We build measuring equipment for gearbox works, in a hall with ordinary cutting, welding and grinding machines.
Customers now ask for one coordinate measuring machine that checks both gearbox housings and the gears and pinion shafts that go in them.

1. Measuring range at least 1,200 mm across, 1,800 mm along and 900 mm high.
2. Housings up to 1,200 × 1,000 × 900 mm must fit while the gear station stays set up. Customers clamp with M12 screws.
3. Gears up to 700 mm in diameter, and other work up to 2,000 kg, must turn under control at 10 rpm.
4. Shafts 600 to 1,500 mm long must stand upright between 60° centres, with teeth in the lower metre. The commonest weighs 430 kg and has a 130 mm lower journal. Customers' centres have Morse 4 shanks.
5. Probe travel at 300 mm/s, with up to 0.5 kg of M5 styli.
6. Length error within 5 µm plus 5 µm per metre, verified to ISO 10360, at 20 ± 2 °C.
7. The halls have dust, and trucks pass nearby.
8. Without its control cabinet it must fit 6.0 × 2.6 m of floor and 4.1 m of height, and weigh at most 16 t without work.
9. Supplies are 230 V single-phase and air at 6 bar, at most 110 l/min. Losing either must not damage the machine.
10. Work comes by overhead crane, straight down. One person runs the machine and must be able to stop it from either side.
11. We will build eight a year. Works cost, with everything bought in, should stay under €200,000.

The designer's answer:

**What the work asks**

Two stations are needed: a clamping area and a turning station, both within the probe's reach. The hard cases are 2,000 kg on the turning axis, a sudden stop from 300 mm/s, and a 2 K change of temperature.

**Design decisions**

1. **Carry the probe on a moving bridge.** A horizontal arm reaching 1.2 m, with the same section and tip load, sags 4.5 times as much as a 1.83 m beam loaded at its middle (1.2³/3 against 1.83³/48). A moving work table must accelerate the work: 660 N gives 2,000 kg only 0.33 m/s². The bridge with carriage and quill is estimated at 630 kg and gets 1.0 m/s². Travels are 1,400 × 2,000 × 1,100 mm.

2. **Use granite for base, beam and quill.** Over 1.4 m and 2 K, aluminium grows 64 µm and granite about 20. The beam is 200 × 270 mm with two 90 mm bores. About 120 kg at mid-span bends it roughly 10 µm, which repeats and can be mapped. The base is 480 mm thick, which leaves 170 mm under the table's pocket. We have no stone machines, so all three are bought lapped, with inserts bonded in.

3. **Guide the bridge at one leg only.** Two guided legs would fight each other as the beam changes length. The drive leg's saddle runs on a dovetail in the stone; the slim leg rests on one pad. Rolling guides would add friction that changes along the travel, so the 26 pads float on air. Half the flank pads are spring-loaded to 1,200 N. The flanks lean 20°, so the four also hold the saddle down with 4 × 1,200 × sin 20° = 1,640 N.

4. **Limit the drive to what the pads bear.** The belt pulls at one end, up to about 1.15 m from the bridge's estimated centre of mass. At 660 N the flank pads, 860 mm apart, shift by 660 × 1.15 / 0.86 = 880 N. The fixed pads then see 320 and 2,080 N. The higher load needs 2,080 / 7,854 mm² = 2.6 bar of the 6 available.

5. **Drive three axes by belt.** A 20 mm screw 2.2 m long whirls near 530 rpm; even at 20 mm lead it would have to turn at 900. Linear motors would work, but the cost aim rules them out. A 5:1 gear head, a 3:1 belt and a 24-tooth pulley move 8 mm per motor turn, so 300 mm/s needs 2,250 rpm. The bridge (Y) needs 600 N × 0.3 m/s = 180 W from a 400 W motor; carriage (X) and quill (Z) need 120 W from 200 W. Tape scales read the slides themselves, so belt stretch stays out of the measurement.

6. **Balance the quill with air.** A counterweight would double the moving mass. A 32 mm cylinder with an 8 mm rod hangs in the quill's bore: 754 mm² × 0.38 MPa = 286 N, which carries 29 kg. A motor brake holds the quill when air fails.

7. **Float and drive the table directly.** The 800 mm faceplate lies flush with the stone, so housings can overlap it. With 20 kN of work and 3.3 kN of its own, the thrust ring needs 23.3 kN / 0.266 m² = 0.9 bar. A worm would bring backlash into every tooth reading; a 200 N m torque motor has none. Work of 2,000 kg and 0.4 m radius has about 160 kg m², so the table reaches 10 rpm in about a second.

8. **Let the tailstock retreat.** A fixed column would leave its arm under the crane. This one runs back 500 mm, which puts the arm's lip 430 mm from the table's axis, outside the 400 mm radius. Its tray stands 10° off the bridge's travel. The arm travels 1,150 mm up and down. Both slides use size 35 rails and 20 × 5 ball screws; these are short and slow enough for screws. Lifting the 82 kg arm takes 800 N of the 1,600 rated. A spring presses the upper centre down with 29 N/mm × 23 mm = 670 N. This leans the 300 mm box column back by about 0.02 mm at full height, steadily while the work turns.

9. **Stop safely.** Bridge shock absorbers take ½ × 630 × 0.3² = 28 J over 50 mm, or 570 N. If the drive still pushes, 660 N × 0.05 m adds 33 J; 61 J exceeds their rated 60 J, so they must be a size larger. All six powered axes have spring-applied brakes. A 5 l receiver behind a check valve floats the bearings for 3 s, while a full stop of the bridge takes 0.3 s. Stop buttons sit on both legs, the tray and both hand controls. The bridge can still trap someone with 660 N, so the machine isn't released without light curtains or scanners that stop automatic travel before anyone is within its reach; their distance, floor space and price have to be worked out.

10. **Keep dust and shaking out.** Bellows and 2 mm sheet covers shield the dovetail guide, the beam and the tailstock's rails from above and from the sides. The beam's underside, with its scale, the quill's lower part and the slim leg's track on the stone stay open and must be wiped clean. Three isolators carry the stone, since three points cannot warp it; two feet stand 2.5 mm clear to catch a tilt.

**Who makes what, at eight a year**

- Legs, tailstock column and arm: S235 plate and box section, welded and stress-relieved, then machined on their seats.
- Carriage plates: 6061 aluminium, milled or laser-cut, 20 mm thick, with a head plate of 15 mm.
- Table housing: cast in iron, the only piece that needs a pattern; its walls have 2° draft and its seats carry machining stock.
- Thrust ring and faceplate: S355, ground and lapped; the ring is hard chromed.
- Pads: turned aluminium; the three largest are stainless steel.
- Covers: laser-cut and bent, DC01 on the base, legs and tailstock, 5052 on the carriage.
- Bought: granite, motors, rails, screws, belts, scales, probe, bellows, chains and air unit. The control cabinet is specified separately.

**Leads and hoses**

Bridge cables and air run through a chain beside the guide, up the drive leg, through the beam and along a second chain to the carriage. Table and tailstock leads lie in a tray under the stone. Four plinth hatches reach the tray and isolators. The tailstock's chain bends at 33 mm, so its 6 mm motor lead is bought for bends of five diameters, 30 mm.

**Order of assembly**

1. Weld the plinth; fit tray, isolators and feet; lower and level the base.
2. Build the table in its pocket, from housing to faceplate and driver.
3. Set the saddle on its pads and close the dovetail with four brackets.
4. Stand the drive leg, fit the bridge's drive and stand the slim leg; dowel and bolt on the beam.
5. Close the carriage round the beam, lower the quill, then fit their drives, the balance cylinder and the probe.
6. Fit the bridge's covers and bellows.
7. Build the tailstock; set its column upright from the table's axis with four screws and two jacks.
8. Fit the terminal box and air unit, connect the cables and hoses that were laid in before each cover closed, then map the errors.

For service, most pad studs adjust from behind, and a window in the slim leg reaches the levelling stud.

**Check against the brief**

1. Range: met, 1,400 × 2,000 × 1,100 mm. The near end of the bridge's travel is free only with the tailstock back and the quill beside the work.
2. Housings: met. There is about 1,500 mm between leg and guide cover and 1,300 mm under the carriage; the raised stylus clears 1,117 mm. With the bridge at the far end, 1,080 mm stay free beyond the table. M12 inserts lie beyond the table.
3. Turning work: met by sizing, with an 800 mm table, 20 kN and 10 rpm; the shaft driver must first be unbolted from the table. Film under full load is to be tested.
4. Shafts: length met, 540 to 1,690 mm, with Morse 4 centres. Teeth: met, as the side stylus works from 105 to 1,205 mm above the stone and the lower metre ends at 1,063. The commonest shaft's begin at 102, but ISO 1328 leaves out more than those 3 mm. The carriage cover reaches about 110 mm ahead of the quill's axis, and the arm's lip 78 mm from the table's; a 75 mm side stylus alone would reach 88. A 100 mm extension takes it to 188, enough to pass both beside tall and slim shafts. On the commonest shaft's upper journal it reaches only the lowest 10 mm, since it rises to 1,205 mm above the stone and the journal begins at 1,195. The lower journal stands inside the driver, where no stylus reaches; does the buyer want it measured here? The crane must hold the work until both centres do. Before release that takes a load-tested lifting yoke with a leg on each side of the arm, its grip and headroom still to be worked out, and an interlock that keeps the arm on a shaft until the yoke holds it.
5. Speed and styli: met, 300 mm/s and 0.5 kg on M5; with the 0.32 kg plate that is 8 N on a 50 N magnet.
6. Accuracy: to be tested to ISO 10360. Temperature sensors on base, beam, quill and work serve it. The controller must correct by them, since 2 K moves the granite 20 µm over 1.4 m, where 12 are allowed.
7. Dust and vibration: provided for; to be tested in a hall.
8. Size and mass: met without the curtains or scanners, about 5.2 × 2.3 m, 3.66 m high, 14.2 t estimated. With them the width is missed: while the bridge stops, someone walks 1.6 m/s × 0.3 s = 0.48 m, and the 2.0 m across the legs with that on both sides make at least 2.96 m. The wider floor must be agreed with the buyer before release.
9. Supplies: the jets take 46 × 2 l/min = 92 l/min; the dryer's purge air comes on top, so the total is to be tested. A full-speed rise of the quill draws 754 mm² × 300 mm/s = 13.6 l/min at 4.8 bar absolute, or 65 l/min of free air. That misses the 110 for up to 3.7 s; a larger receiver with a throttled inlet must be worked out, since a slower rise would miss the 300 mm/s. The cabinet turns 230 V into 48 V, at most 40 A or 1.9 kW. Behaviour on supply loss is to be tested.
10. Stops: met, with a button on each leg. Crane: met for housings and gears, but missed for shafts until the yoke and its interlock are worked out, since a shaft's lifting tackle must leave its upper end free for the centre.
11. Volume and cost: the processes suit eight a year; not costed, which must be done before release. Belts, shop-made pads, a single casting pattern and repeated drive parts serve the aim.

The air film remains a weak spot. When X and Y stop together at 660 N, the thinnest air film is estimated at only 1.4 µm; film and pad hammer are to be tested on the first machine, once a lower force limit or larger pads have been worked out. The model still lacks the larger shock absorbers and air receiver, the light curtains or scanners and their wider floor, the lifting yoke and the arm's interlock.

design.py (build123d, millimetres) builds the pieces and their assembly, and ends with product, the parts list, where each made piece names the folder of its shop programs. Its other words: bodies: what moves as one, the first standing still; joins: how the copies of a body hold; joints: a tree, each at 0 in the pose drawn; stops: copies that meet at the end of a range; couples: gears, screws, belts and cables; springs: their two ends; cables: drawn only; order: each copy with the way it comes from, and how far; show: about six seconds of the product at work; slings: cloth or cord fast to two bodies; carries: the load of its use; yearly: how many are made in a year; spec: the ratings, loads, sizes and flows of such a product; drives: what moves each axis; tools: tool points with their payload; unit: two parts of one bought reducer or screw; tolerances: datums, sizes and fits that matter, by piece. Part 1 of 6:

FILE: design.py
"""Bridge-type coordinate and gear measuring machine: granite base, beam and quill on air bearings, a sunken rotary table and a tailstock."""

import math
from contextlib import contextmanager
from typing import NamedTuple

from build123d import *


# ================================================================ sizes
# Heights count from the top of the stone.
TOP = 600  # top of the stone above the floor
SHEET = 2  # all covers; the small ones are bent at a radius of one thickness
WALL_BEND, HOOD_BEND, FOOT_BENDS = 4, 6, (20, 8)  # inside radii of the long walls, the column's hood, and the foot cover's crown and eaves
WALL_SLOT = 6  # the travel of a screw in the slots of the long walls

# Base and plinth
BASE_L, BASE_T, BASE_EDGE = 4800, 480, 5
NEAR_W, STEP_Y = 1190, 1312  # the narrow end under the tailstock
SKEW = 10  # the tailstock points at the table, and the near end is square to it
PLINTH_IN, PLINTH_W, PLINTH_H, PLINTH_WALL = 80, 50, 100, 4
CROSS_T, CROSS_W, CROSS_Y = 12, 320, (800, 3700)
HATCH_W, HATCH_LAP = 240, 30  # gaps in the plinth, through which isolators, feet and looms are reached
CABLE_TRAY_X, CABLE_TRAY_Y, CABLE_TRAY_H, CABLE_TRAY_T = (820, 1060), (450, 4450), 25, 1
ISOLATOR_D, ISOLATOR_FLANGE = 220, 250
ISOLATOR_AT = ((680, CROSS_Y[0]), (330, CROSS_Y[1]), (1600, CROSS_Y[1]))
TILT_FOOT_AT, TILT_FOOT_GAP = ((230, CROSS_Y[0]), (1090, CROSS_Y[0])), 2.5
INSERT_D, INSERT_L = 20, 32
INSERT_AT = [(350 + 250 * i, 2850 + 300 * j) for i in range(5) for j in range(4)]
SPHERE_AT = (350, 4740)

# Y guide: a dovetail cut into the stone; x counts from its middle
RAIL_X, RAIL_W, RAIL_H, FLANK, GROOVE_X, BASE_SIDE = 1925, 180, 110, 20, -160, 50
HOUSING_IN, HOUSING_OUT, HOUSING_H, TROUGH_X, TROUGH_Z = -245, 185, 184, 120, -350
RIM, LEDGE, LEDGE_DROP, WALL_FOOT, CAP_RIM, WALL_GAP = 35, 18, 20, 75, 85, 2.5
PLEAT, TAB = 21, 25  # depth of the bellows' folds, length of their end tabs
POST_T, POST_IN, POST_DEPTH, POST_FOOT = 15, 200, 45, (-475, -395)  # two posts brace each length of the outer wall

# Air bearings; heights count from the track
FILM = 0.03  # the true film is 0.008
PAD_T, PAD_BALL, BALL_Z, INLET_Z, INLET_SUNK = 21, 12, 19, 7, 5
PAD_LOAD, PAD_FLANK, PAD_GUIDE, PAD_QUILL, PAD_PAIR = 125, 100, 80, 60, 40
PAD_WELL, PAD_FLOOR, COLLAR_Z = 26, 15, (15.8, 17)  # the stud's collar lies in this well, under a circlip
CLIP_Z, CLIP_T, CLIP_GROOVE_D, CLIP_GROOVE_W = 18, 1.2, 27.2, 1.3  # DIN 472
JET_D, JET_L, JET_BORE, JET_SUNK = 2, 3, 0.2, 0.05
GROOVE_W, GROOVE_IN, GROOVE_ARC, SPOKES = 1, 8, 70, 4
# The grooves hold about a tenth of the film's air; with more, the pads would hammer
GROOVE_DEPTH = {PAD_LOAD: 0.02, PAD_FLANK: 0.02, PAD_GUIDE: 0.02, PAD_QUILL: 0.01, PAD_PAIR: 0.01}
PAD_HOLLOW = {PAD_LOAD: 0.004, PAD_FLANK: 0.003, PAD_GUIDE: 0.002}  # these are lapped hollow, and bow flat on their balls under load
GAP, PLATE = 24, 20  # track to carrying plate, and that plate
OVER = GAP + PLATE
STUD_D, STUD_PITCH, STUD_END, STUD_BORE_END, STUD_KEY = 16, 1.5, 56, 32, 6

# Bridge
BRIDGE_Y, Y_RANGE = 3165, (-1100, 900)
SADDLE_W, SADDLE_L, SADDLE_PAD_Y, BRACKET_L = 300, 920, 380, 60
FLANK_PAD_Y, FLANK_PAD_Z = 430, -52  # the drive's 660 N shift the fixed flank pads from 1200 N to 320 and 2080
LEG_W, SLIM_D, SLIM_WALL, SLIM_X = 150, 250, 6, 35
CRANK, CRANK_Z, FOOT_Z = 50, (120, 250), 6
DRIVE_D, DRIVE_WALL, DRIVE_X, DRIVE_FLANGE = 350, 8, -65, (LEG_W, 430)
GUSSET_X, GUSSET_T, GUSSET_H, GUSSET_END, TOE_W, TOE_END = -40, 12, 90, 375, 44, 415  # carry the leg out to the saddle's pads
LEG_PROUD, LEG_BUTTON_Z, LEG_WINDOW_W, LEG_WINDOW_Z = 2, 650, 110, (68, 120)
APRON_L = 670
BEAM_Z, BEAM_X = 1500, (-130, 1990)
BEAM_W, BEAM_H, BEAM_BORE, BEAM_BORE_Z = 200, 270, 90, 65
LEG_TOP = BEAM_Z - BEAM_H / 2
END_POST, END_CAP_T = 140, 20
WIRE_Y, WIRE_Z, WIRE_NUT_SUNK = 45, 265, 8  # two taut wires carry the bellows
HOSE_HOLE = 50

# Carriage; counts from the middle of the beam
CARRIAGE_X, X_RANGE = 1010, (-780, 620)
BELLOWS_W, BELLOWS_Z, FRAME_T = 332, (-132, 290), 4
CHEEK_X, CHEEK_FRONT, CHEEK_SHOULDER = 270, (-200, -305), 295
TOWER_W, TOWER_Y, TOWER_Z, PAN_Z = 240, (-319, 206), (430, 1557), -196
PAN_W = 214  # the pan stays clear of the slim leg while the buffer gives
BOX_Y, BOX_Z = BEAM_W / 2 + GAP, BEAM_H / 2 + GAP  # inner faces of the box round the beam
TOP_PLATE_X, BOTTOM_PLATE_X, MAIN_TOP, GUIDE_TOP = 175, 104, 280, 385
MAST_X, MAST_BACK, HEAD_Z, HEAD_T, HEAD_W = 18, -15, 1525, 15, 160
RIB_W, RIB_T, RIB_Z = 70, 12, (440, 1380)
TOWER_WALL_W, TOWER_WALL_LIP, TOWER_WALL_T, TOWER_WALL_Z = 200, 35, 3, (MAIN_TOP, 72)
DUCT_Z, DUCT_Y, DUCT_H = BEAM_H / 2 + 48, (18, 140), 60  # cable duct on the beam

# Quill
QUILL_W, QUILL_END, Z_RANGE = 90, -970, (-250, 850)
QUILL_L, QUILL_BORE, QUILL_HOLES, QUILL_CAP_T, LUG_L = 1610, 60, 33, 15, 90
QUILL_PAD_Z, QUILL_SIDE_Z, PAIR_X = (-88, 250), 355, 23  # the X drive's 660 N shift a side pad's 450 N by 310
QUILL_Y = -(BOX_Y + PLATE + GAP + QUILL_W / 2)
QUILL_BOX = QUILL_W / 2 + GAP
LANE = 37  # scale and limit magnets lie this far from the quill's middle
ADAPTOR_T, PROBE_D, PROBE_L, STYLUS_PLATE_L, STYLUS_CUBE = 15, 78, 105, 45, 20
CYLINDER_D, CYLINDER_BORE, CYLINDER_L, CYLINDER_JOINT, PISTON_ROD = 36, 32, 1205, 25, 8

# Belt drives, HTD 5M; heights count from the face that carries them
BELT_PITCH, BELT_T, BELT_W, PRIMARY_W, BELT_Z = 5, 1.7, 25, 9, 64
SMALL_TEETH, LARGE_TEETH, PRIMARY_CENTRES = 24, 72, 124.1
MOTOR_TRAVEL = (-5, 3)  # in to fit the primary belt, out to tension it
SPACER_H, SPACER_X, SPACER_Y, DRIVE_T, MOTOR_SEAT = 80, (-70, 30), (34, 66), 25, 13
SPACER_FOOT_H, SPACER_FOOT_Y = 36, -26  # the foot holds the lower bearing, so that the pulley runs between two
DRIVE_TOP = SPACER_H + DRIVE_T
SHAFT_D, PULLEY_BORE, BEARING_D, BEARING_W, KEY_W, KEY_L, HUB_H = 15, 17, 32, 9, 5, 14, 22
BEARING_SEAT, SHAFT_SEAT = BEARING_D - 0.02, SHAFT_D + 0.01  # 6002: N7 and m5
PIN_PRESS, IRON_PRESS = 0.03, 0.015  # the holes of pressed pins are reamed this much under size; cast iron bears less
MOTOR_ANGLE, MOTOR_TURN = {"Y": -38, "X": -38, "Z": 110}, {"Y": 180, "X": 0, "Z": 20}  # where each motor lies, and where its plug points
MOTOR_L = {"Y": 160, "X": 135, "Z": 135}
IDLER_H, IDLER_W, IDLER_X, IDLER_TRAVEL = 47, 34, (-50, 14), 6
JACK_X, JACK_W, JACK_H, JACK_Z = (10, 30), 40, 24, 14  # x counts from the tip of the jack screw
STOP_H, STOP_T, BUFFER, BUFFER_Z = 48, 30, 20, 34
DAMPER_D, DAMPER_L, DAMPER_STROKE, DAMPER_CAP, DAMPER_BACK = 20, 215, 50, 15, 140
Y_DRIVE_AT, Y_CENTRES = (50, 4650), 3170
X_DRIVE_AT, X_CENTRES, X_TONGUE = (1935, -30), 1975, 85
Z_DRIVE_AT, Z_CENTRES, Y_TONGUE = (-85, 1492), 1245, 120
TONGUE_L, TONGUE_H, TONGUE_T, TONGUE_FOOT, CLAMP_T = 80, 40, 14, 50, 6
CLAMP_GROOVE_W, CLAMP_GROOVE_DEPTH = 3, 2.1  # the tooth of an HTD 5M belt
CHAIN_W, CHAIN_H, CHAIN_WALL, CHAIN_LINK = 50, 28, 4, 40
SCALE_W, SCALE_T, HEAD_H, SWITCH_H, GLUE = 8, 0.4, 23, 19, 0.03
MAGNET_L, SLOW_ZONE = 60, 55  # a limit magnet begins this far before the buffer; over it the drive only creeps

# Rotary table
TABLE_AT, TABLE_D, TABLE_T = (925, 2180), 800, 70
POCKET_D, POCKET_Z, POCKET_HOLE = 808, -310, 100
TUB_D, TUB_WALL, TUB_Z, TUB_FLOOR, TUB_RIM, TUB_DRAFT, TUB_FEET_R = 780, 35, -290, -255, -110, 2, 260
TUB_UNDERSIDE, TUB_SOLE = TUB_Z + 5, 80  # it stands on a raised ring
BOSS_D, BOSS_Z, BOSS_STEP, BOSS_RIM, THRUST_BORE, JET_R = (340, 404), -200, 6, 4, 520, 310
THRUST_GROOVE_L, THRUST_GROOVE_W, THRUST_GROOVE_DEPTH, KEEPER_GAP = 200, 3, 0.05, 0.5
SPINDLE_D, SPINDLE_BORE, SPINDLE_TOP, SPINDLE_FLANGE, SPINDLE_PILOT, KEEPER_D = 160, 130, -100, 220, 100, 190
SPINDLE_FLANGE_T, GALLERY_FLOOR, JOURNAL_GAP, VENT_Z = 12, -230, 0.015, -85
SLEEVE_D, SLEEVE_FLANGE, SLEEVE_SHOULDER, SLEEVE_END, SLEEVE_PILOT = 240, 290, -120, -228, 5
STATOR_D, STATOR_H, ROTOR_H, RING_D, RING_BORE, RING_Z = 385, 75, 68, 255, 209, -221
STATOR_SEAT, BRAKE_H = STATOR_D + 0.2, 28
DRIVER_D, DRIVER_H = 235, 101.5  # its rim lies close under the pinion, so that the work stands upright until the upper centre is down
DRIVER_BORE, DRIVER_FLOOR, DRIVER_PILOT, DRIVER_SCREW_Z, SHOE_L = 190, 45, 100, 80, 22
MORSE_D, MORSE_TAPER, MORSE_L, CENTRE_NECK = 31.267, 0.05194, 100, 8  # Morse 4 to DIN 228
CENTRE_TIP = CENTRE_NECK + MORSE_D / 2 / math.tan(math.radians(30))

# Tailstock; y counts from the table's axis for the tray, and from the middle of the core for the column
TRAY_W, TRAY_ENDS, TAIL_H, TAIL_RIM = 860, (-2110, -530), 120, 60
CORE_Y, V_RANGE, W_RANGE = -925, (-500, 5), (-650, 500)
GUIDE_W, GUIDE_H, GUIDE_PITCH, BLOCK_W, BLOCK_L, BLOCK_H, BLOCK_HOLES = 34, 29, 160, 70, 112, 55, 50  # profile rail 35
V_RAIL_X, V_BLOCK_Y, V_NUT_Y, V_SCREW_Y, V_SCREW_L = 245, (-215, 135), -250, -1730, 600
W_RAIL_X, W_BLOCK_Z, W_NUT_Z, W_SCREW_Z, W_SCREW_L = 90, 170, -60, 1830, 1330
BALL_SCREW_D, LEAD, SCREW_Z, FLAT = 20, 5, 28, 0.5
SLIDE_W, SLIDE_Y, SLIDE_T, BAR_L = 600, (-305, 240), 24, 740
SLIDE_TOP = BLOCK_H + SLIDE_T
V_CHAIN_H = 94  # the chain bends as wide as the room under the bellows allows
CORE_W, CORE_WALL, CORE_TOP, CORE_FLANGE, CORE_FLANGE_T = 300, 12.5, 2180, 420, 21
BED_T, BED_RIB, BED_Z, BED_SEAT = 17, 3, 200, (-128, W_RAIL_X + GUIDE_W / 2)  # welded on the core's front and milled for the rails
CORE_Z, CORE_END = SLIDE_TOP + CORE_FLANGE_T, CORE_TOP - 20
HOOD_W, HOOD_Y, HOOD_TOP, HOOD_BEVEL = 414, (-187, 300), 2320, (70, 190)
HOOD_SLOT, HOOD_RELIEF = (140, 2175), HOOD_BEND + SHEET + 1  # the bevel begins clear of the rear bend
FOOT_Y, FOOT_SKIRT, FOOT_TOP = (-315, 365), (126, 152), 197  # the skirt is flush with the sides of the tray
ARM_Z, ARM_W, ARM_TOP, ARM_ROOT, ARM_WALL = 1260, 130, 225, (-165, 85), 8  # it rises from the column to the nose
ARM_CHIN = (-58, 92)  # where its underside ends; y counts from the upper centre
LIP_Y, LIP_T, LIP_PLATE, LIP_CORNER = (-110, 70), 35, 40, 12
ARM_END_Y, ARM_END_HOLE = -64, 20
W_SLIDE_Y = CORE_W / 2 + BLOCK_H
W_SLIDE, W_SLIDE_T, ARM_FLANGE, ARM_PLATE = (260, 460), 19, (200, 524), 16
ARM_SEAT, WELD_STOCK = 470, 2  # milled off a seat after welding
ARM_Y = W_SLIDE_Y + W_SLIDE_T + ARM_PLATE
LIP_SEAT, LIP_UNDERSIDE = ARM_TOP - LIP_T, ARM_TOP - LIP_PLATE
NOSE_W, NOSE_D, NOSE_Z = 112, 140, (85, ARM_TOP)  # it hangs under the lip
NOSE_SPIGOT, NOSE_HOLES = 90, 82
RAM_D, RAM_END, RAM_LIFT, SPRING_CAP_D, SPRING_CAP_H = 50, 55, 4, 85, 85  # the work has lifted the ram half way
RAM_COLLAR, SPRING_CAP_BORE, SPRING_CAP_LID, SENSOR_Z, SENSOR_L, DRIFT_D = (60, 12), 62, 8, 155, 35, 16
BUSH_D, BUSH_L, LIVE_D, LIVE_HEAD, LIVE_POINT, LIVE_TIP = 62, 55, 45, (4, 52), 25, 80
BUSH_SEAT = BUSH_D - 0.02
RAM_SPRING = dict(wire=5, outer=40, active_coils=5, free_length=84, fitted_length=61)

# The pinion shaft between the centres
WORK_D, WORK_STUB, WORK_SHOULDER, WORK_BANDS, WORK_CENTRE = 240, 130, 1195, (490, 960), 20
PINION_D, PINION_Z, PINION_TEETH, PINION_TWIST = 285, (102, 428), 22, 28

# Terminal box and air unit on the far face
BOX_AT, BOX_SIZE, AIR_UNIT_AT = (1450, -230), (360, 92, 240), (950, -150)
RECEIVER_AT, RECEIVER_D, RECEIVER_L, RECEIVER_OFF = (450, -150), 162, 330, 95
BOARD, BOARD_CORNER, BOARD_HOLES, BOARD_POST = (100, 70, 1.6), 3, (90, 60), 10
BOARD_PLUGS = {"head 1": (-26, 27), "head 2": (0, 27), "head 3": (26, 27), "trunk": (-42, 9), "cabinet": (-42, -9), "counters": (0, 16),
               "switch 1": (-30, -27), "switch 2": (-15, -27), "switch 3": (0, -27), "thermometer 1": (16, -27), "thermometer 2": (30, -27)}

# The controls that lie on the stone; y runs toward the cord
CONSOLE_L, CONSOLE_W, CONSOLE_WAIST, CONSOLE_H, CONSOLE_EDGE = 230, 130, 104, (55, 40), 7  # its deck falls toward the stick
STICK_Y, STICK_H, KNOB_D = 68, 62, 34
KEYCAP, KEYCAP_PITCH, KEYCAP_H, DISPLAY, DISPLAY_Y, DIALS_Y = 14, 20, 2, (64, 24), -38, -80
PENDANT_L, PENDANT_W, PENDANT_H, PENDANT_EDGE = 112, (56, 72), 30, 12
GLAND_D, GLAND_L, GLAND_Z = 12, 14, 14

# The frames that pieces are drawn in
RAIL = Pos(RAIL_X, 0, 0)
SADDLE = Pos(RAIL_X, BRIDGE_Y, 0)
SLIM_FOOT = Pos(SLIM_X + CRANK, BRIDGE_Y, 0)
BEAM = Pos(0, BRIDGE_Y, BEAM_Z)
CARRIAGE = BEAM * Pos(CARRIAGE_X, 0, 0)
QUILL = CARRIAGE * Pos(0, QUILL_Y, QUILL_END)
TABLE = Pos(*TABLE_AT, 0) * Rot(0, 0, -SKEW)
COLUMN = TABLE * Pos(0, CORE_Y, 0)
ARM = COLUMN * Pos(0, 0, ARM_Z)
NOSE = ARM * Pos(0, -CORE_Y, 0)
UPPER_CENTRE = NOSE * Pos(0, 0, RAM_END) * Rot(180, 0, 0)
BOX = Pos(BOX_AT[0], BASE_L, BOX_AT[1])

# ================================================================ features that many pieces share
X, Y, Z = Vector(1, 0, 0), Vector(0, 1, 0), Vector(0, 0, 1)
HERE, CUT, SIDES = [Location()], Mode.SUBTRACT, (-1, 1)
FRONT = Plane((0, 0, 0), X, -Y)  # drawn in x and z, extruded along y
PITCH = {3: 0.5, 4: 0.7, 5: 0.8, 6: 1, 8: 1.25, 10: 1.5, 12: 1.75, 16: 2, 20: 2.5}
CLEARANCE = {3: 3.4, 4: 4.5, 5: 5.5, 6: 6.6, 8: 9, 10: 11, 12: 13.5, 16: 17.5}
CAP_HEAD = {3: (5.5, 2.5), 4: (7, 3), 5: (8.5, 4), 6: (10, 5), 8: (13, 6), 10: (16, 8), 12: (18, 10), 16: (24, 14)}  # ISO 4762: head, key
BUTTON_HEAD = {3: (5.7, 2), 4: (7.6, 2.5), 5: (9.5, 3), 6: (10.5, 4)}  # ISO 7380: head, key
COUNTERBORE = {4: 8, 5: 10, 6: 11, 8: 15, 10: 18, 12: 20}
WASHER = {5: (5.3, 10, 1), 8: (8.4, 16, 1.6), 12: (13, 24, 2.5)}  # ISO 7089: bore, outside, thickness
WASHERS, DOWELS = {5: "Washer M5", 8: "Washer", 12: "Washer M12"}, {6: ("Small dowel", 16), 8: ("Dowel", 20), 12: ("Large dowel", 40)}
CLINCH_HOLE = 5.4  # self-clinching nut M4


def sin(angle):
    return math.sin(math.radians(angle))


def cos(angle):
    return math.cos(math.radians(angle))


def tan(angle):
    return math.tan(math.radians(angle))


def across(width, middle=0):
    return middle - width / 2, middle + width / 2


def spaced(first, last, count):
    return [first + (last - first) * k / (count - 1) for k in range(count)]


def circle_of(radius, count, z, start=0):
    return [(radius * cos(start + 360 * k / count), radius * sin(start + 360 * k / count), z) for k in range(count)]


def frame(origin, z, x=None):
    """A place with its z axis along z."""
    return Plane(origin, x if x is not None else Y if abs(Vector(z).X) > 0.9 else X, z).location


def facing(way, points):
    return [frame(point, way) for point in points]


def block(x, y, z, mode=Mode.ADD):
    with Locations((min(x), min(y), min(z))):
        Box(abs(x[1] - x[0]), abs(y[1] - y[0]), abs(z[1] - z[0]), align=Align.MIN, mode=mode)


def rod(d, z0, z1, places=HERE, mode=Mode.ADD):
    with Locations(*[place * Pos(0, 0, (z0 + z1) / 2) for place in places]):
        Cylinder(d / 2, abs(z1 - z0), mode=mode)


def bore(d, z0, z1, places=HERE):
    rod(d, z0, z1, places, CUT)


def slots(d, travel, z0, z1, points, angle=0):
    """Slots in which a pin of that diameter goes from each point through this travel, at an angle to x."""
    with BuildSketch(Plane.XY.offset(z0)) as sketch:
        with Locations(*[Vector(at.X, at.Y) + Vector(cos(angle), sin(angle)) * sum(travel) / 2 for at in points]):
            SlotCenterToCenter(travel[1] - travel[0], d, rotation=angle)
    extrude(sketch.sketch, z1 - z0, mode=CUT)


def drilled(d, depth, places):
    """Blind holes down from each place, ending in the drill's point."""
    bore(d, -depth, 0, places)
    with Locations(*[place * Pos(0, 0, -depth) * Rot(180, 0, 0) for place in places]):
        Cone(d / 2, 0, d / 2 / tan(70), align=(Align.CENTER, Align.CENTER, Align.MIN), mode=CUT)


def outline(points, plane=Plane.XY):
    """A sketch through points; a third number rounds that corner."""
    with BuildSketch(plane) as sketch:
        Polygon(*[point[:2] for point in points], align=None)
        for u, v, radius in (point for point in points if len(point) == 3):
            fillet(sketch.vertices().sort_by_distance((u, v, 0))[0], radius)
    return sketch.sketch


def prism(points, start, end, plane=Plane.XY, mode=Mode.ADD):
    """An outline extruded from start to end along the axis that its plane leaves free."""
    way = Vector(*map(abs, plane.z_dir))
    extrude(outline(points, Plane(way * start, plane.x_dir, plane.z_dir)), end - start, dir=way, mode=mode)


def rectangle(u, v, radius=0):
    return [(a, b, radius) if radius else (a, b) for a, b in ((u[0], v[0]), (u[1], v[0]), (u[1], v[1]), (u[0], v[1]))]


def both_halves(points):
    """An outline from its right half."""
    return [*points, *[(-point[0], *point[1:]) for point in reversed(points)]]


def turned(points, mode=Mode.ADD):
    """A profile of (radius, z) revolved about z; a third number chamfers that corner."""
    corners = []
    for before, point, after in zip([points[-1], *points], points, [*points[1:], points[0]]):
        here = Vector(*point[:2])
        corners += [here + (Vector(*other[:2]) - here).normalized() * point[2] for other in (before, after)] if len(point) == 3 else [here]
    revolve(outline([(corner.X, corner.Y) for corner in corners], FRONT), Axis.Z, mode=mode)


def hexagon(flats, z0, z1, mode=Mode.ADD):
    prism([point[:2] for point in circle_of(flats / 2 / cos(30), 6, 0)], z0, z1, mode=mode)


def shifted(points, distances):
    """The corners of a closed outline whose edges are moved to their left, each by its distance."""
    points, corners = [Vector(*point) for point in points], []
    ways = [(after - point).normalized() for point, after in zip(points, [*points[1:], points[0]])]
    for k, point in enumerate(points):
        a, b = ways[k - 1], ways[k]
        corners.append(point + (b * distances[k - 1] - a * distances[k]) / a.cross(b).Z)
    return [(corner.X, corner.Y) for corner in corners]


def bent(points, t=SHEET, radius=None):
    """The section of a bent sheet: points give one face, and the metal lies to their right."""
    path, r = [Vector(*point) for point in points], radius or t
    ways = [(after - point).normalized() for point, after in zip(path, path[1:])]
    face, back = [], []
    for k, point in enumerate(path):
        a, b = ways[max(k - 1, 0)], ways[min(k, len(ways) - 1)]
        other = point + (a + b).cross(Z) * (t / (1 + a.dot(b)))
        radii = [(), ()] if k in (0, len(ways)) else [(r,), (r + t,)] if a.cross(b).Z > 0 else [(r + t,), (r,)]
        face.append((point.X, point.Y, *radii[0]))
        back.append((other.X, other.Y, *radii[1]))
    return face + back[::-1]


def folded(facets, inside, t=SHEET, radii=(SHEET, SHEET)):
    """A sheet from its outer faces. Each is bent off the first earlier one that shares an edge; the other shared edges are seams.

    The first radius is that of the bends round the first face, the second that of the others.
    """
    facets, planes, flats = [[Vector(point) for point in facet] for facet in facets], [], []
    for facet in facets:
        normal = (facet[1] - facet[0]).cross(facet[2] - facet[1]).normalized()
        if normal.dot(facet[0] - Vector(inside)) < 0:
            normal, facet[:] = -normal, facet[::-1]
        planes.append(Plane(facet[0], facet[1] - facet[0], normal))
    edges = [list(zip(facet, [*facet[1:], facet[0]])) for facet in facets]
    beside = [[next((j for j, others in enumerate(edges) if (b, a) in others), None) for a, b in own] for own in edges]
    parent = [min(j for j in row if j is not None) if k else None for k, row in enumerate(beside)]
    outer = [radii[bool(j)] + t for j in parent]
    for k, (facet, plane) in enumerate(zip(facets, planes)):
        half = [0 if j is None else tan(plane.z_dir.get_angle(planes[j].z_dir) / 2) for j in beside[k]]
        back = [0 if j is None else outer[max(j, k)] * h if parent[k] == j or parent[j] == k else t * h + 0.25 for j, h in zip(beside[k], half)]
        flat = shifted([tuple(plane.to_local_coords(point))[:2] for point in facet], back)
        flats.append([plane.from_local_coords(point) for point in flat])
        extrude(outline(flat, plane), t, dir=-plane.z_dir)
    for k, j in list(enumerate(parent))[1:]:
        own, other = beside[k].index(j), beside[j].index(k)
        start, way = flats[j][other], (edges[j][other][1] - edges[j][other][0]).normalized()
        ends = [[(flats[i][(e + n) % len(flats[i])] - start).dot(way) for n in (0, 1)] for i, e in ((j, other), (k, own))]
        span, normal = (max(map(min, ends)), min(map(max, ends))), planes[j].z_dir
        edge = outline(rectangle(span, (-t, 0)), Plane(start, way, way.cross(normal)))
        revolve(edge, Axis(start - normal * outer[k], normal.cross(planes[k].z_dir)), normal.get_angle(planes[k].z_dir))


def box_tube(w, h, wall, length, mitres=(0, 0)):
    """Hollow section along x, w along y and h along z, with its ends mitred."""
    with BuildPart() as part:
        prism(rectangle(across(w), across(h), 2 * wall), -w, length + w, Plane.YZ)
        prism(rectangle(across(w - 2 * wall), across(h - 2 * wall), wall), -w, length + w, Plane.YZ, CUT)
        split(bisect_by=Plane((0, 0, 0), z_dir=(1, -tan(mitres[0]), 0)))
        split(bisect_by=Plane((length, 0, 0), z_dir=(-1, tan(mitres[1]), 0)))
    return part.part


class Screws(NamedTuple):
    """Like screws: each place is the face under a head, and grip is what lies between it and the thread."""

    d: int
    length: float
    grip: float
    places: list
    kind: str = "Screw"
    sunk: float = 0
    washer: float = 0

    def at(self, *frames):
        return self._replace(places=[where * place for where in frames for place in self.places])

    def inside(self, where):
        return self.at(where.inverse())

    def reach(self):
        return self.length + math.ceil(2 * PITCH[self.d])


def sunk_screws(d, length, thickness, way, points, depth=None):
    """Cap screws in counterbores; the points lie on the outer face."""
    depth = depth or d + 1
    return Screws(d, length, thickness - depth, facing(way, [Vector(point) - way * depth for point in points]), sunk=depth)


def washer_screws(d, length, thickness, way, points, depth=0):
    """Cap screws on washers, which lie that deep under the outer face."""
    t = WASHER[d][2]
    return Screws(d, length, thickness - depth + t, facing(way, [Vector(point) + way * (t - depth) for point in points]), sunk=depth, washer=t)


def button_screws(d, length, grip, way, points):
    return Screws(d, length, grip, facing(way, points), "Button screw")


def clear(*sets):
    """Clearance holes, with their counterbores."""
    for s in sets:
        bore(CLEARANCE[s.d], -s.grip, 0, s.places)
        if s.sunk:
            bore(WASHER[s.d][1] + 1 if s.washer else COUNTERBORE[s.d], -s.washer, s.sunk - s.washer, s.places)


def tap(*sets, through=None):
    """Tapped holes: through a wall of that thickness, or blind with the core drilled deeper."""
    for s in sets:
        bore(s.d, -s.grip - through if through else -s.reach(), -s.grip, s.places)
        if not through:
            drilled(round(s.d - PITCH[s.d] + 0.01, 1), math.ceil(2 * PITCH[s.d]), [place * Pos(0, 0, -s.reach()) for place in s.places])


def clinch_holes(*sets):
    for s in sets:
        bore(CLINCH_HOLE, -s.grip - SHEET, -s.grip, s.places)


def sockets(*sets):
    """The threaded holes of a bought part."""
    for s in sets:
        bore(s.d, -s.reach(), -s.grip, s.places)


def thread(d, z0, z1, place=Location(), male=False, pitch=None):
    return {"male": male, "d": d, "pitch": pitch or PITCH[d], "from": list((place * Pos(0, 0, z0)).position), "to": list((place * Pos(0, 0, z1)).position)}


def threads(*sets, through=None):
    return [thread(s.d, -s.grip, -s.grip - through if through else -s.reach(), place) for s in sets for place in s.places]


class Pillars(NamedTuple):
    """M6 hexagon pillars that hold a cover off the piece they stand on."""

    length: int
    places: list
    cover: float = SHEET

    @property
    def studs(self):
        return Screws(6, 10, 0, self.places)

    @property
    def screws(self):
        return Screws(6, 10, self.cover, [place * Pos(0, 0, self.length + self.cover) for place in self.places], "Button screw")


class Pads(NamedTuple):
    """Air pads of one size: each place lies on the track, with x toward the air inlet. Last is the pad where a hose ends, and the side of y that it comes from."""

    d: int
    places: list
    sprung: bool = False
    last: tuple = (None, 0)


def hose_offset(d):
    """From the middle of a pad to the hose in its fitting."""
    return d / 2 - INLET_SUNK + 11


def stud_holes(*sets):
    bore(STUD_D, GAP - 1, OVER + 1, [place for s in sets for place in s.places])


def stud_threads(*sets):
    return [thread(STUD_D, GAP, OVER, place, pitch=STUD_PITCH) for s in sets for place in s.places]


def sensor_screws(place, wall=PLATE):
    """The two screws that hold a read head or limit switch from behind; the place lies on the track."""
    return Screws(4, wall + 8 if wall < PLATE else 30, wall, [place * Pos(x, 0, GAP + wall) for x in (-14, 14)])


def dowel_holes(places, d=8, press=0, through=0):
    """Reamed holes for dowels whose middles lie at these places, on the joint face: blind, or through a plate of that thickness."""
    if through:
        bore(d - press, -through, through, places)
    else:
        drilled(d - press, DOWELS[d][1] / 2 + 2, [place * Rot(way, 0, 0) for place in places for way in (0, 180)])


# ================================================================ where things are fastened
# Base and plinth
def base_corners(side):
    near = (NEAR_W * cos(SKEW), -NEAR_W * sin(SKEW))
    return [(0, 0), near, (near[0] + (STEP_Y - near[1]) * tan(SKEW), STEP_Y), (side, STEP_Y), (side, BASE_L), (0, BASE_L)]


PLINTH_LINE = [Vector(*point) for point in shifted(base_corners(RAIL_X + BASE_SIDE), [PLINTH_IN + PLINTH_W / 2] * 6)]
PLINTH_SIDES = [after - point for point, after in zip(PLINTH_LINE, [*PLINTH_LINE[1:], PLINTH_LINE[0]])]
PLINTH_TURNS = [math.degrees(math.atan2(PLINTH_SIDES[k - 1].cross(side).Z, PLINTH_SIDES[k - 1].dot(side))) for k, side in enumerate(PLINTH_SIDES)]
PLINTH_NAMES = (["Plinth front"], ["Plinth skew side", "Plinth skew rear"], ["Plinth step"], ["Plinth right side", "Plinth right rear"],
        ["Plinth back"], ["Plinth left rear", "Plinth left side", "Plinth left front"])
HATCH_RUNS = [[(y - corner.Y) / side.normalized().Y for y in levels]
        for corner, side, levels in zip(PLINTH_LINE, PLINTH_SIDES, ((), CROSS_Y[:1], (), CROSS_Y[1:], (), CROSS_Y[::-1]))]
HATCH_SCREWS = button_screws(5, 8, SHEET, -Y, [(x, -PLINTH_W / 2 - SHEET, z) for x in across(HATCH_W + HATCH_LAP) for z in (-25, 25)])


class PlinthTube(NamedTuple):
    """One length of the plinth: it is mitred at a corner, and ends square at a hatch."""

    place: Location
    length: float
    mitres: tuple


def plinth_place(k, run):
    return frame(PLINTH_LINE[k] + Z * (PLINTH_H / 2 - TOP), Z, PLINTH_SIDES[k]) * Pos(run, 0, 0)


def plinth_tubes(k):
    ends = [0, *[end for run in HATCH_RUNS[k] for end in across(HATCH_W, run)], PLINTH_SIDES[k].length]
    mitres = [PLINTH_TURNS[k] / 2, *[0, 0] * len(HATCH_RUNS[k]), -PLINTH_TURNS[(k + 1) % 6] / 2]
    return [PlinthTube(plinth_place(k, ends[n]), ends[n + 1] - ends[n], tuple(mitres[n : n + 2])) for n in range(0, len(ends), 2)]


PLINTH_TUBES = {name: tube for k, names in enumerate(PLINTH_NAMES) for name, tube in zip(names, plinth_tubes(k))}
HATCHES = [plinth_place(k, run) for k, runs in enumerate(HATCH_RUNS) for run in runs]
CABLE_TRAY_SCREWS = button_screws(6, 10, CABLE_TRAY_T, Z, [(x, 0, CROSS_T + CABLE_TRAY_T) for x in (CABLE_TRAY_X[0] + 10, CABLE_TRAY_X[0] + 65)])
ISOLATOR_SCREWS = Screws(10, 16, 6, facing(Z, [(x, y, CROSS_T + 6) for x in (-105, 105) for y in (-105, 105)]))
SPHERE_SEAT = Pos(*SPHERE_AT, 0)
INSERTS = [*[Pos(x, y, 0) for x, y in INSERT_AT], SPHERE_SEAT]
LOOM_HOLE = TABLE * Pos(300, -1650, 0)

# Y housing
INNER_L, OUTER_L = ((BASE_L - STEP_Y - 2 * WALL_GAP + 1) // count - 1 for count in (2, 3))  # the walls are made in like lengths
INNER_WALLS, OUTER_WALLS = ([RAIL * Pos(0, y, 0) for y in spaced(STEP_Y + WALL_GAP, BASE_L - WALL_GAP - length, count)]
        for length, count in ((INNER_L, 2), (OUTER_L, 3)))
HOUSING_MID, HOUSING_TOP = (HOUSING_IN + HOUSING_OUT) / 2, HOUSING_H + SHEET
INNER_WALL_SCREWS = button_screws(6, 16, SHEET, Z, [(HOUSING_IN + WALL_FOOT - 11, y, SHEET) for y in spaced(120, INNER_L - 120, 3)])
OUTER_WALL_SCREWS = button_screws(6, 16, SHEET, X, [(BASE_SIDE + SHEET, y, TROUGH_Z - 24) for y in spaced(120, OUTER_L - 120, 3)])
WALL_SLOPE = Vector(HOUSING_OUT - TROUGH_X, 0, -TROUGH_Z).normalized()
POSTS = [Pos(0, y, 0) for y in (POST_IN, OUTER_L - POST_IN)]
POST_SCREWS = Screws(8, 80, 60, facing(X, [(BASE_SIDE + 60, 0, z) for z in (POST_FOOT[0] + 13, POST_FOOT[1] - 23)]))
POST_WALL_SCREWS = Screws(6, 16, SHEET, [frame(Vector(HOUSING_OUT, 0, 0) + way * run, way.cross(Y), Y) * Pos(0, 0, SHEET)
        for way, run in ((Z, 110), (WALL_SLOPE, -250))], "Button screw")
CAP_HOLES = ((-205, -60), (-205, -310), (10, -160), (10, -310))
CAP_SCREWS = {way: button_screws(6, 16, SHEET, Y * way, [(x, SHEET * way, z) for x, z in CAP_HOLES]) for way in SIDES}
CAP_AT = {-1: RAIL * Pos(0, STEP_Y, 0), 1: RAIL * Pos(0, BASE_L, 0)}
CAP_HOLE = (85, -300)
CAP_GROMMET = frame((CAP_HOLE[0], SHEET, CAP_HOLE[1]), Y)


class Bellows(NamedTuple):
    """Flat bellows: they run along y from their place, with a tab at each end and their folds below it."""

    place: Location
    width: float
    length: float
    folds: int
    holes: float
    d: int = 4

    def screws(self, end, length=8):
        y = self.length - TAB / 2 if end else TAB / 2
        return button_screws(self.d, length, SHEET, Z, [(x, y, SHEET) for x in (-self.holes, self.holes)]).at(self.place)


Y_BELLOWS_W = HOUSING_OUT - HOUSING_IN - 2 * RIM - 4
Y_BELLOWS_ENDS = (STEP_Y + CAP_RIM - TAB, BRIDGE_Y - APRON_L / 2 + TAB, BRIDGE_Y + APRON_L / 2 - TAB, BASE_L - CAP_RIM + TAB)
NEAR_BELLOWS = Bellows(RAIL * Pos(HOUSING_MID, Y_BELLOWS_ENDS[0], HOUSING_TOP), Y_BELLOWS_W, Y_BELLOWS_ENDS[1] - Y_BELLOWS_ENDS[0], 70, 120)
FAR_BELLOWS = Bellows(RAIL * Pos(HOUSING_MID, Y_BELLOWS_ENDS[2], HOUSING_TOP), Y_BELLOWS_W, Y_BELLOWS_ENDS[3] - Y_BELLOWS_ENDS[2], 66, 120)


class Chain(NamedTuple):
    """An energy chain: its runs end at x = 0, where it bends up from z = 0 to its height."""

    place: Location
    height: float
    fixed: float
    moving: float

    def tab(self, moving):
        return [(-(self.moving if moving else self.fixed) - TAB / 2, y, self.height if moving else 0) for y in (-15, 15)]

    def screws(self, moving, grip, length=8, kind="Button screw"):
        way = Z if moving else -Z
        return Screws(5, length, grip, facing(way, [Vector(point) + way * grip for point in self.tab(moving)]), kind)


# Belt drives: x points away from the belt, z off the face that carries the drive
SMALL_R, LARGE_R = (teeth * BELT_PITCH / math.tau - 0.57 for teeth in (SMALL_TEETH, LARGE_TEETH))
Y_DRIVE = RAIL * frame((*Y_DRIVE_AT, 0), Z, Y)
X_DRIVE = BEAM * Pos(*X_DRIVE_AT, BEAM_H / 2)
Z_DRIVE = CARRIAGE * frame((MAST_X, *Z_DRIVE_AT), -X, Z)
SPACER_SCREWS = sunk_screws(8, 110, DRIVE_TOP, Z, [(x, sum(SPACER_Y) / 2, DRIVE_TOP) for x in (-55, 15)])
SPACER_DOWELS = facing(Z, [(x, sum(SPACER_Y) / 2, SPACER_H) for x in (-38, -2)])
GEARHEAD_SCREWS = washer_screws(5, 16, DRIVE_T - MOTOR_SEAT, Z, circle_of(26, 4, DRIVE_T - MOTOR_SEAT, 45), 6)
IDLER_SCREW = Screws(8, 50, IDLER_W, facing(Z, [(0, 0, IDLER_H + IDLER_W)]))
IDLER_BLOCK_SCREWS = washer_screws(8, 60, IDLER_H, Z, [(-33, y, IDLER_H) for y in (-11, 11)])
IDLER_JACK = Pos(IDLER_X[1], 0, 0)
JACK_BLOCK_SCREWS = sunk_screws(6, 30, JACK_H, Z, [(sum(JACK_X) / 2, y, JACK_H) for y in (-12.5, 12.5)])
JACK_SCREW = frame((JACK_X[1], 0, JACK_Z), X)
STOP_SCREWS = sunk_screws(8, 55, STOP_H, Z, [(x, -BUFFER - STOP_T / 2, STOP_H) for x in (-22, 22)])
STOP_BUFFER = Screws(6, 10, 0, facing(Y, [(0, -BUFFER, BUFFER_Z)]))
DAMPER = frame((0, DAMPER_BACK, BUFFER_Z), Y)
DUCT_SCREW = button_screws(5, 8, SHEET, Z, [(0, -BUFFER - STOP_T / 2 - 5, STOP_H + SHEET)])
PULLEY_SCREWS = (frame((0, PULLEY_BORE / 2 + 6, SPACER_FOOT_H + 7), Y), frame((0, 13.5, DRIVE_TOP + HUB_H - 3.5), Y))
KEYS = (Pos(PULLEY_BORE / 2, 0, BELT_Z), Pos(SHAFT_D / 2, 0, DRIVE_TOP + 11))
TONGUE_SCREWS = sunk_screws(6, 45, TONGUE_H, Z, [(x, -41, TONGUE_H) for x in (-16, 16)])
CLAMP_SCREWS = Screws(4, 16, BELT_T + CLAMP_T, facing(Y, [(x, BELT_T + CLAMP_T, z) for x in (-33.5, 33.5) for z in (4.5, TONGUE_H - 4.5)]))
CLAMP_GROOVES = spaced(*across(TONGUE_L), TONGUE_L // BELT_PITCH + 1)


def motor_place(axis):
    angle = MOTOR_ANGLE[axis]
    return Pos(PRIMARY_CENTRES * cos(angle), PRIMARY_CENTRES * sin(angle), SPACER_H + MOTOR_SEAT) * Rot(0, 0, MOTOR_TURN[axis])


def tongue_place(drive, distance):
    return drive * Pos(-distance, -SMALL_R - BELT_T, BELT_Z - TONGUE_H / 2)


Y_TONGUE_AT = tongue_place(Y_DRIVE, Y_DRIVE_AT[1] - BRIDGE_Y - Y_TONGUE)
X_TONGUE_AT = tongue_place(X_DRIVE, X_DRIVE_AT[0] - CARRIAGE_X - X_TONGUE)
Z_TONGUE_AT = tongue_place(Z_DRIVE, Z_DRIVE_AT[1] - (QUILL_END + QUILL_L - LUG_L + 25))
Y_STOPS = [RAIL * Pos(-45, BRIDGE_Y + end + way * (SADDLE_L / 2 + DAMPER_BACK), 0) * Rot(0, 0, 90 + 90 * way) for way, end in zip(SIDES, Y_RANGE)]
X_STOPS = [BEAM * Pos(CARRIAGE_X + end + way * TOP_PLATE_X, 55, BEAM_H / 2) * Rot(0, 0, 90 * way) for way, end in zip(SIDES, X_RANGE)]

# Saddle and legs
FLANK_PAD = frame((RAIL_W / 2 + FLANK_PAD_Z * tan(FLANK), 0, FLANK_PAD_Z), (cos(FLANK), 0, -sin(FLANK)), Y)
BRACKETS = [Pos(0, y, 0) * Rot(0, 0, turn) for turn in (0, 180) for y in (-FLANK_PAD_Y, FLANK_PAD_Y)]
BRACKET_SCREWS = Screws(8, 35, PLATE, facing(Z, [(128, y, OVER) for y in (-18, 18)]))
SADDLE_PADS = Pads(PAD_LOAD, [frame((0, SADDLE_PAD_Y * s, 0), Z, -Y * s) for s in SIDES], last=(1, -1))
FOOT_PAD = Pads(PAD_LOAD, [frame((0, 0, 0), Z, Y)], last=(0, 1))
Y_HEAD, Y_SWITCH = (frame((x, -275, 0), Z, Y) for x in (-76, 76))
LEG_FLANGE_SCREWS = Screws(12, 40, PLATE, facing(Z, [(x, y * s, OVER + PLATE) for s in SIDES
        for x, y in ((DRIVE_X - 50, 198), (DRIVE_X + 50, 198), (GUSSET_X, TOE_END - 18))]))
DRIVE_LEG, SLIM_LEG = SADDLE * frame((DRIVE_X, 0, OVER + PLATE), Y, Z), SLIM_FOOT * frame((-CRANK, 0, CRANK_Z[1]), Y, Z)
LEG_FOOT = SLIM_FOOT * frame((0, 0, FOOT_Z), Y, Z)
LEG_BUTTONS = (frame((LEG_BUTTON_Z - OVER - PLATE, LEG_W / 2, 0), Y), frame((LEG_BUTTON_Z - CRANK_Z[1], 0, SLIM_D / 2), Z))
LEG_COVER_SCREWS = button_screws(5, 8, SHEET, Y, [(sum(LEG_WINDOW_Z) / 2 - FOOT_Z, LEG_W / 2 + SHEET, z) for z in across(LEG_WINDOW_W + 20)])
LEG_HOLES = [(x, y) for x in (-45, 45) for y in (-78, 78)]
FOOT_SCREWS = Screws(12, 40, PLATE, facing(-Z, [(x, y, GAP) for x, y in LEG_HOLES]))
LEG_X = (SLIM_X, RAIL_X + DRIVE_X)
# The beam's screws are tightened to 40 N m, which puts 55 MPa on the stone under their washers; dowels keep it square
BEAM_SCREWS = washer_screws(12, 280, BEAM_H, Z, [(leg + x, y, BEAM_H / 2) for leg in LEG_X for x, y in LEG_HOLES], 15)
LEG_DOWELS = [Pos(0, y, 0) for y in (-62, 62)]
BEAM_DOWELS = [Pos(leg, 0, -BEAM_H / 2) * place for leg in LEG_X for place in LEG_DOWELS]
APRON_PILLARS = Pillars(HOUSING_H - OVER, facing(Z, [(x, y, OVER) for x in (-125, 125) for y in (-292, 292)]))
HANGER_Y, HANGER_X, HANGER_T, LEG_HOLE_Z = -45, 113, 3, 125
HANGER_SCREWS = button_screws(6, 16, HANGER_T, Z, [(88, HANGER_Y + y, OVER + HANGER_T) for y in (-12, 12)])
Y_CHAIN = Chain(SADDLE * frame((83, HANGER_Y - TAB / 2 - 560, TROUGH_Z + SHEET), Z, -Y), 178, 470, 560)
SADDLE_MANIFOLD = Pos(112, -170, OVER)
MANIFOLD_SCREWS = Screws(4, 30, 20, facing(Z, [(x, 0, 20) for x in (-28, 28)]))

# Beam
END_HOLES = [(y, z) for y in (-64, 64) for z in (-100, 100)]
END_CAP_SCREWS = sunk_screws(6, 20, END_CAP_T, X, [(END_CAP_T, y, z) for y, z in END_HOLES])
END_CAPS = [Pos(BEAM_X[0], 0, 0) * Rot(0, 0, 180), Pos(BEAM_X[1] + END_POST, 0, 0)]
END_PILLARS = Pillars(END_POST, facing(X, [(BEAM_X[1], y, z) for y, z in END_HOLES]))
FRAME_HOLES = [(y, z) for y in (-156, 156) for z in (-35, 220)]
END_FRAME_SCREWS = sunk_screws(4, 20, END_CAP_T, X, [(END_CAP_T, y, z) for y, z in FRAME_HOLES], 4)
X_BELLOWS_L = {-1: CARRIAGE_X - CHEEK_X - BEAM_X[0], 1: BEAM_X[1] + END_POST - CARRIAGE_X - CHEEK_X}
X_BELLOWS_FOLDS = {-1: 44, 1: 48}
WIRE_ENDS = (BEAM_X[0] - END_CAP_T + WIRE_NUT_SUNK, BEAM_X[1] + END_POST + END_CAP_T - WIRE_NUT_SUNK)
WIRES, WIRE_L = facing(X, [(WIRE_ENDS[0], WIRE_Y * s, WIRE_Z) for s in SIDES]), WIRE_ENDS[1] - WIRE_ENDS[0]
WIRE_SEATS = facing(X, [(END_CAP_T - WIRE_NUT_SUNK, WIRE_Y * s, WIRE_Z) for s in SIDES])
X_CHAIN_TAB = 140
X_CHAIN = Chain(CARRIAGE * frame((X_CHAIN_TAB - TAB / 2 - 400, DUCT_Y[1] - SHEET, DUCT_Z + 31), -Y, -X), 128, 330, 400)

# Carriage
MAIN_Y, FRONT_Y, DECK_Z = -BOX_Y - PLATE, QUILL_Y - QUILL_BOX - PLATE, BOX_Z + PLATE
WING_X = CHEEK_X - SHEET
BEAM_FRONT_PADS = Pads(PAD_GUIDE, [frame((200 * s, -BEAM_W / 2, z), -Y, -X * s) for s in SIDES for z in (-90, 90)])
BEAM_TOP_PADS = Pads(PAD_GUIDE, [frame((145 * s, -26, BEAM_H / 2), Z, Y) for s in SIDES])
BEAM_REAR_PADS = Pads(PAD_GUIDE, [frame((200 * s, BEAM_W / 2, 0), Y, -X * s) for s in SIDES], True, (0, 1))
BEAM_BOTTOM_PAD = Pads(PAD_GUIDE, [frame((0, 0, -BEAM_H / 2), -Z, X)], True)


def quill_pads(way, levels, pair=False, **more):
    offsets = (-PAIR_X, PAIR_X) if pair else (0,)
    places = [frame(way * QUILL_W / 2 + Vector(x, QUILL_Y, z), way, Z if z < 0 else -Z) for z in levels for x in offsets]
    return Pads(PAD_PAIR if pair else PAD_QUILL, places, **more)


# The lower rear studs face the beam: they are set to a gauge on the bench, and the screw that preloads them is at the front
QUILL_FRONT_PADS = (quill_pads(-Y, QUILL_PAD_Z[:1], sprung=True), quill_pads(-Y, QUILL_PAD_Z[1:], pair=True))
QUILL_REAR_PADS = (quill_pads(Y, QUILL_PAD_Z[:1], pair=True), quill_pads(Y, QUILL_PAD_Z[1:], sprung=True))
QUILL_SIDE_PADS = {-1: quill_pads(-X, (QUILL_PAD_Z[0], QUILL_SIDE_Z), sprung=True), 1: quill_pads(X, (QUILL_PAD_Z[0], QUILL_SIDE_Z), last=(0, 1))}
X_HEAD, X_SWITCH = (frame((0, y, -BEAM_H / 2), -Z, X) for y in (-75, 75))
Z_HEAD, Z_SWITCH = (frame((QUILL_W / 2, QUILL_Y + y, 0), X, Z) for y in (LANE, -LANE))
TOP_PLATE_SCREWS = Screws(8, 35, PLATE, facing(-Y, [(x, MAIN_Y, BOX_Z + PLATE / 2) for x in (-160, -125, 125, 160)]))
REAR_PLATE_SCREWS = sunk_screws(8, 30, PLATE, Z, [(x, BOX_Y + PLATE / 2, DECK_Z) for x in (-150, 0, 150)])
BOTTOM_FRONT_SCREWS = Screws(8, 35, PLATE, facing(-Y, [(x, MAIN_Y, -BOX_Z - PLATE / 2) for x in (-96, 96)]))
BOTTOM_REAR_SCREWS = Screws(8, 35, PLATE, facing(-Z, [(x, BOX_Y + PLATE / 2, -DECK_Z) for x in (-85, 0, 85)]))
SIDE_X = QUILL_BOX + PLATE / 2
SIDE_SCREWS = {s: Screws(8, 35, PLATE, facing(Y, [(SIDE_X * s, -BOX_Y, z) for z in (-130, 50, 230, GUIDE_TOP - 20)])) for s in SIDES}
FRONT_SCREWS = {s: Screws(8, 35, PLATE, facing(-Y, [(SIDE_X * s, FRONT_Y, z) for z in (-130, 50, 230)])) for s in SIDES}
SIDE_DOWELS = {s: facing(Y, [(SIDE_X * s, MAIN_Y, z) for z in (-60, 130)]) for s in SIDES}
MAST_SCREWS = sunk_screws(8, 30, PLATE, -Y, [(MAST_X + PLATE / 2, MAIN_Y, z) for z in (192, 238, 262)])
RIB_SCREWS = Screws(6, 25, RIB_T, facing(Y, [(MAST_X + PLATE / 2, MAST_BACK + RIB_T, z) for z in spaced(RIB_Z[0] + 20, RIB_Z[1] - 20, 7)]))
TOWER_FACE = {-1: FRONT_Y, 1: BOX_Y + PLATE}

TOWER_FOOT_SCREWS = {s: Screws(8, length, grip, facing(Y * s, [(x, TOWER_FACE[s] + TOWER_WALL_T * s, z) for x in (-SIDE_X, SIDE_X) for z in levels]))
        for s, length, grip, levels in ((-1, 40, TOWER_WALL_T + PLATE, (300, GUIDE_TOP - 20)), (1, 20, TOWER_WALL_T, (85, 145)))}
TOWER_HEAD_SCREWS = {s: button_screws(6, 16, TOWER_WALL_T, Y * s, [(x, TOWER_FACE[s] + TOWER_WALL_T * s, HEAD_Z + HEAD_T / 2) for x in (-65, 0, 65)])
        for s in SIDES}
HEAD_MAST_SCREWS = Screws(8, 35, HEAD_T, facing(Z, [(MAST_X + PLATE / 2, y, HEAD_Z + HEAD_T) for y in (-112, -82)]))
CYLINDER_SCREW = Screws(8, 30, HEAD_T, facing(Z, [(0, QUILL_Y, HEAD_Z + HEAD_T)]))
LUG_X, LUG_Y = MAST_X - OVER, (QUILL_W / 2 + 1, -QUILL_Y - BOX_Y - 5)
LOWER_BUFFER = Screws(6, 10, 0, facing(Z, [(LUG_X + PLATE / 2, MAIN_Y + PLATE / 2, MAIN_TOP)]))
UPPER_BUFFER = Screws(6, 10, 0, facing(-Z, [(20, QUILL_Y + 63, HEAD_Z)]))
ANGLE_T = 3
ANGLE_SCREWS = button_screws(5, 12, ANGLE_T, Z, [(X_CHAIN_TAB + x, -5, DECK_Z + ANGLE_T) for x in (-22, 22)])
COVER_PILLARS = {-1: Pillars(15, facing(-Y, [(x, FRONT_Y, z) for x in (-50, 50) for z in (-160, 190)])),
        1: Pillars(60, facing(Y, [(x, BOX_Y + PLATE, z) for x in (-50, 50) for z in (-110, 110)]))}
CHEEK_PILLARS = {s: Pillars(60, facing(Y, [(240 * s, BOX_Y + PLATE, z) for z in (-80, 80)])) for s in SIDES}
CHEEK_SCREWS = {s: button_screws(6, 16, SHEET, X * s, [(CHEEK_X * s, MAIN_Y + PLATE / 2, z) for z in (-100, 140)]) for s in SIDES}
CHEEK_FRAME_SCREWS = {s: button_screws(4, 6, SHEET, -X * s, [(WING_X * s, y, z) for y, z in FRAME_HOLES]) for s in SIDES}
PAN_PILLARS = Pillars(15, facing(-Z, [(x, y, -DECK_Z) for x in (-60, 60) for y in (-100, 100)]))
LID_PILLARS = Pillars(15, facing(Z, [(x, y, HEAD_Z + HEAD_T) for x, y in ((-45, -262), (45, -262), (0, 110))]))
MAST_BOARD, MAST_MANIFOLD, MAST_REGULATOR = (frame((MAST_X + PLATE, -70, z), X, Z) for z in (560, 400, 760))
BOARD_POSTS = Screws(3, 6, 0, facing(Z, [(x, y, 0) for x in across(BOARD_HOLES[0]) for y in across(BOARD_HOLES[1])]))
BOARD_SCREWS = Screws(3, 6, BOARD[2], [place * Pos(0, 0, BOARD_POST + BOARD[2]) for place in BOARD_POSTS.places])

# Quill
QUILL_CORNERS = [(x, y) for x in (-QUILL_HOLES, QUILL_HOLES) for y in (-QUILL_HOLES, QUILL_HOLES)]
QUILL_CAP_SCREWS = sunk_screws(6, 20, QUILL_CAP_T, Z, [(x, y, QUILL_CAP_T) for x, y in QUILL_CORNERS])
LUG_SCREWS = sunk_screws(6, 20, QUILL_CAP_T, Z, [(LUG_X + PLATE / 2, y, QUILL_CAP_T) for y in (LUG_Y[0] + 9, LUG_Y[1] - 9)])
PROBE_SCREWS = Screws(6, 35, ADAPTOR_T + 8, facing(-Z, [(x, y, -ADAPTOR_T - 8) for x, y in QUILL_CORNERS]))
QUILL_TOP = Pos(0, 0, QUILL_L)
PROBE_LEAD = (0, 23)

# Rotary table
TUB_SCREWS = Screws(16, 80, TUB_FLOOR - POCKET_Z, facing(Z, circle_of(TUB_FEET_R, 3, TUB_FLOOR, 90)))
SPINDLE_SCREWS = Screws(8, 25, SPINDLE_FLANGE_T, facing(Z, circle_of(96, 6, TUB_FLOOR + SPINDLE_FLANGE_T, 30)))
KEEPER_SCREWS = sunk_screws(6, 25, PLATE, Z, circle_of(72.5, 6, SPINDLE_TOP + PLATE))
STATOR_SCREWS = Screws(8, 90, STATOR_H, facing(Z, circle_of(183, 6, BOSS_Z + STATOR_H)))
BRAKE_Z = BOSS_Z + STATOR_H
BRAKE_SCREWS = Screws(8, 40, BRAKE_H, facing(Z, circle_of(183, 6, BRAKE_Z + BRAKE_H, 30)))
BRAKE_PORT = Rot(0, 0, 255) * frame((STATOR_D / 2, 0, BRAKE_Z + BRAKE_H / 2), X)
SLEEVE_TOP = SLEEVE_PILOT - TABLE_T
ROTOR_SCREWS = Screws(8, 80, ROTOR_H, facing(-Z, circle_of(132, 6, SLEEVE_SHOULDER - ROTOR_H, 30)))
RING_SCREWS = Screws(4, 20, 10, facing(-Z, circle_of(112.5, 6, RING_Z - 5)))
THRUST_TOP = -TABLE_T - FILM
THRUST_SCREWS = sunk_screws(10, 45, THRUST_TOP - TUB_RIM, Z, circle_of(372, 8, THRUST_TOP, 22.5))
THRUST_JETS = [Rot(0, 0, 45 * k) * frame((JET_R, 0, TUB_RIM), -Z, Y) for k in range(8)]
THRUST_NOZZLES = [place * Pos(0, 0, TUB_RIM - THRUST_TOP) for place in THRUST_JETS]
SPINDLE_NOZZLES = [Rot(0, 0, 60 * k + 30) * frame((SPINDLE_D / 2 - JOURNAL_GAP, 0, z), -X) for k in range(6) for z in (-200, -130)]
FACEPLATE_SCREWS = sunk_screws(12, 70, -SLEEVE_TOP, Z, circle_of(116, 6, 0))
FACEPLATE_HOLES = Screws(12, 22, 0, facing(Z, [point for radius in spaced(170, 350, 4) for point in circle_of(radius, 8, 0)]))
FACEPLATE_CLAMPS = circle_of(200, 4, 0, 22.5)  # they hold it for machining, and let the spent air out
DRIVER_SCREWS = sunk_screws(10, 50, DRIVER_FLOOR, Z, circle_of(76, 4, DRIVER_FLOOR, 45))
DRIVER_CLAMPS = [Rot(0, 0, turn) * frame((WORK_STUB / 2 + SHOE_L, 0, DRIVER_SCREW_Z), X) for turn in (0, 120, 240)]
C_HEAD = frame((RING_D / 2 - SCALE_T, 0, RING_Z), X, Y)
C_BRACKET_X, C_BRACKET_T, C_BRACKET_TOP = RING_D / 2 - SCALE_T + GAP, 12, -208
C_BRACKET_SCREWS = Screws(5, 60, C_BRACKET_TOP - TUB_FLOOR, facing(Z, [(C_BRACKET_X + C_BRACKET_T / 2, y, C_BRACKET_TOP) for y in (-23, 23)]))
C_BRACKET_DOWELS = facing(Z, [(C_BRACKET_X + C_BRACKET_T / 2, y, TUB_FLOOR) for y in (-13, 13)])  # they set the heads' gap, which no gauge reaches
C_SLOT_W, C_SLOT_TRAVEL, C_SLOT_DEPTH = 6.02, (-1, 1), 9
C_HEADS = [Rot(0, 0, turn) for turn in (0, 180)]
TUB_CLAMPS = circle_of(325, 8, TUB_FLOOR, 22.5)
TUB_HOLES, TUB_MOTOR_HOLE = [Rot(0, 0, turn + 24) * Pos(142, 0, 0) for turn in (0, 180)], Pos(0, -244, 0)
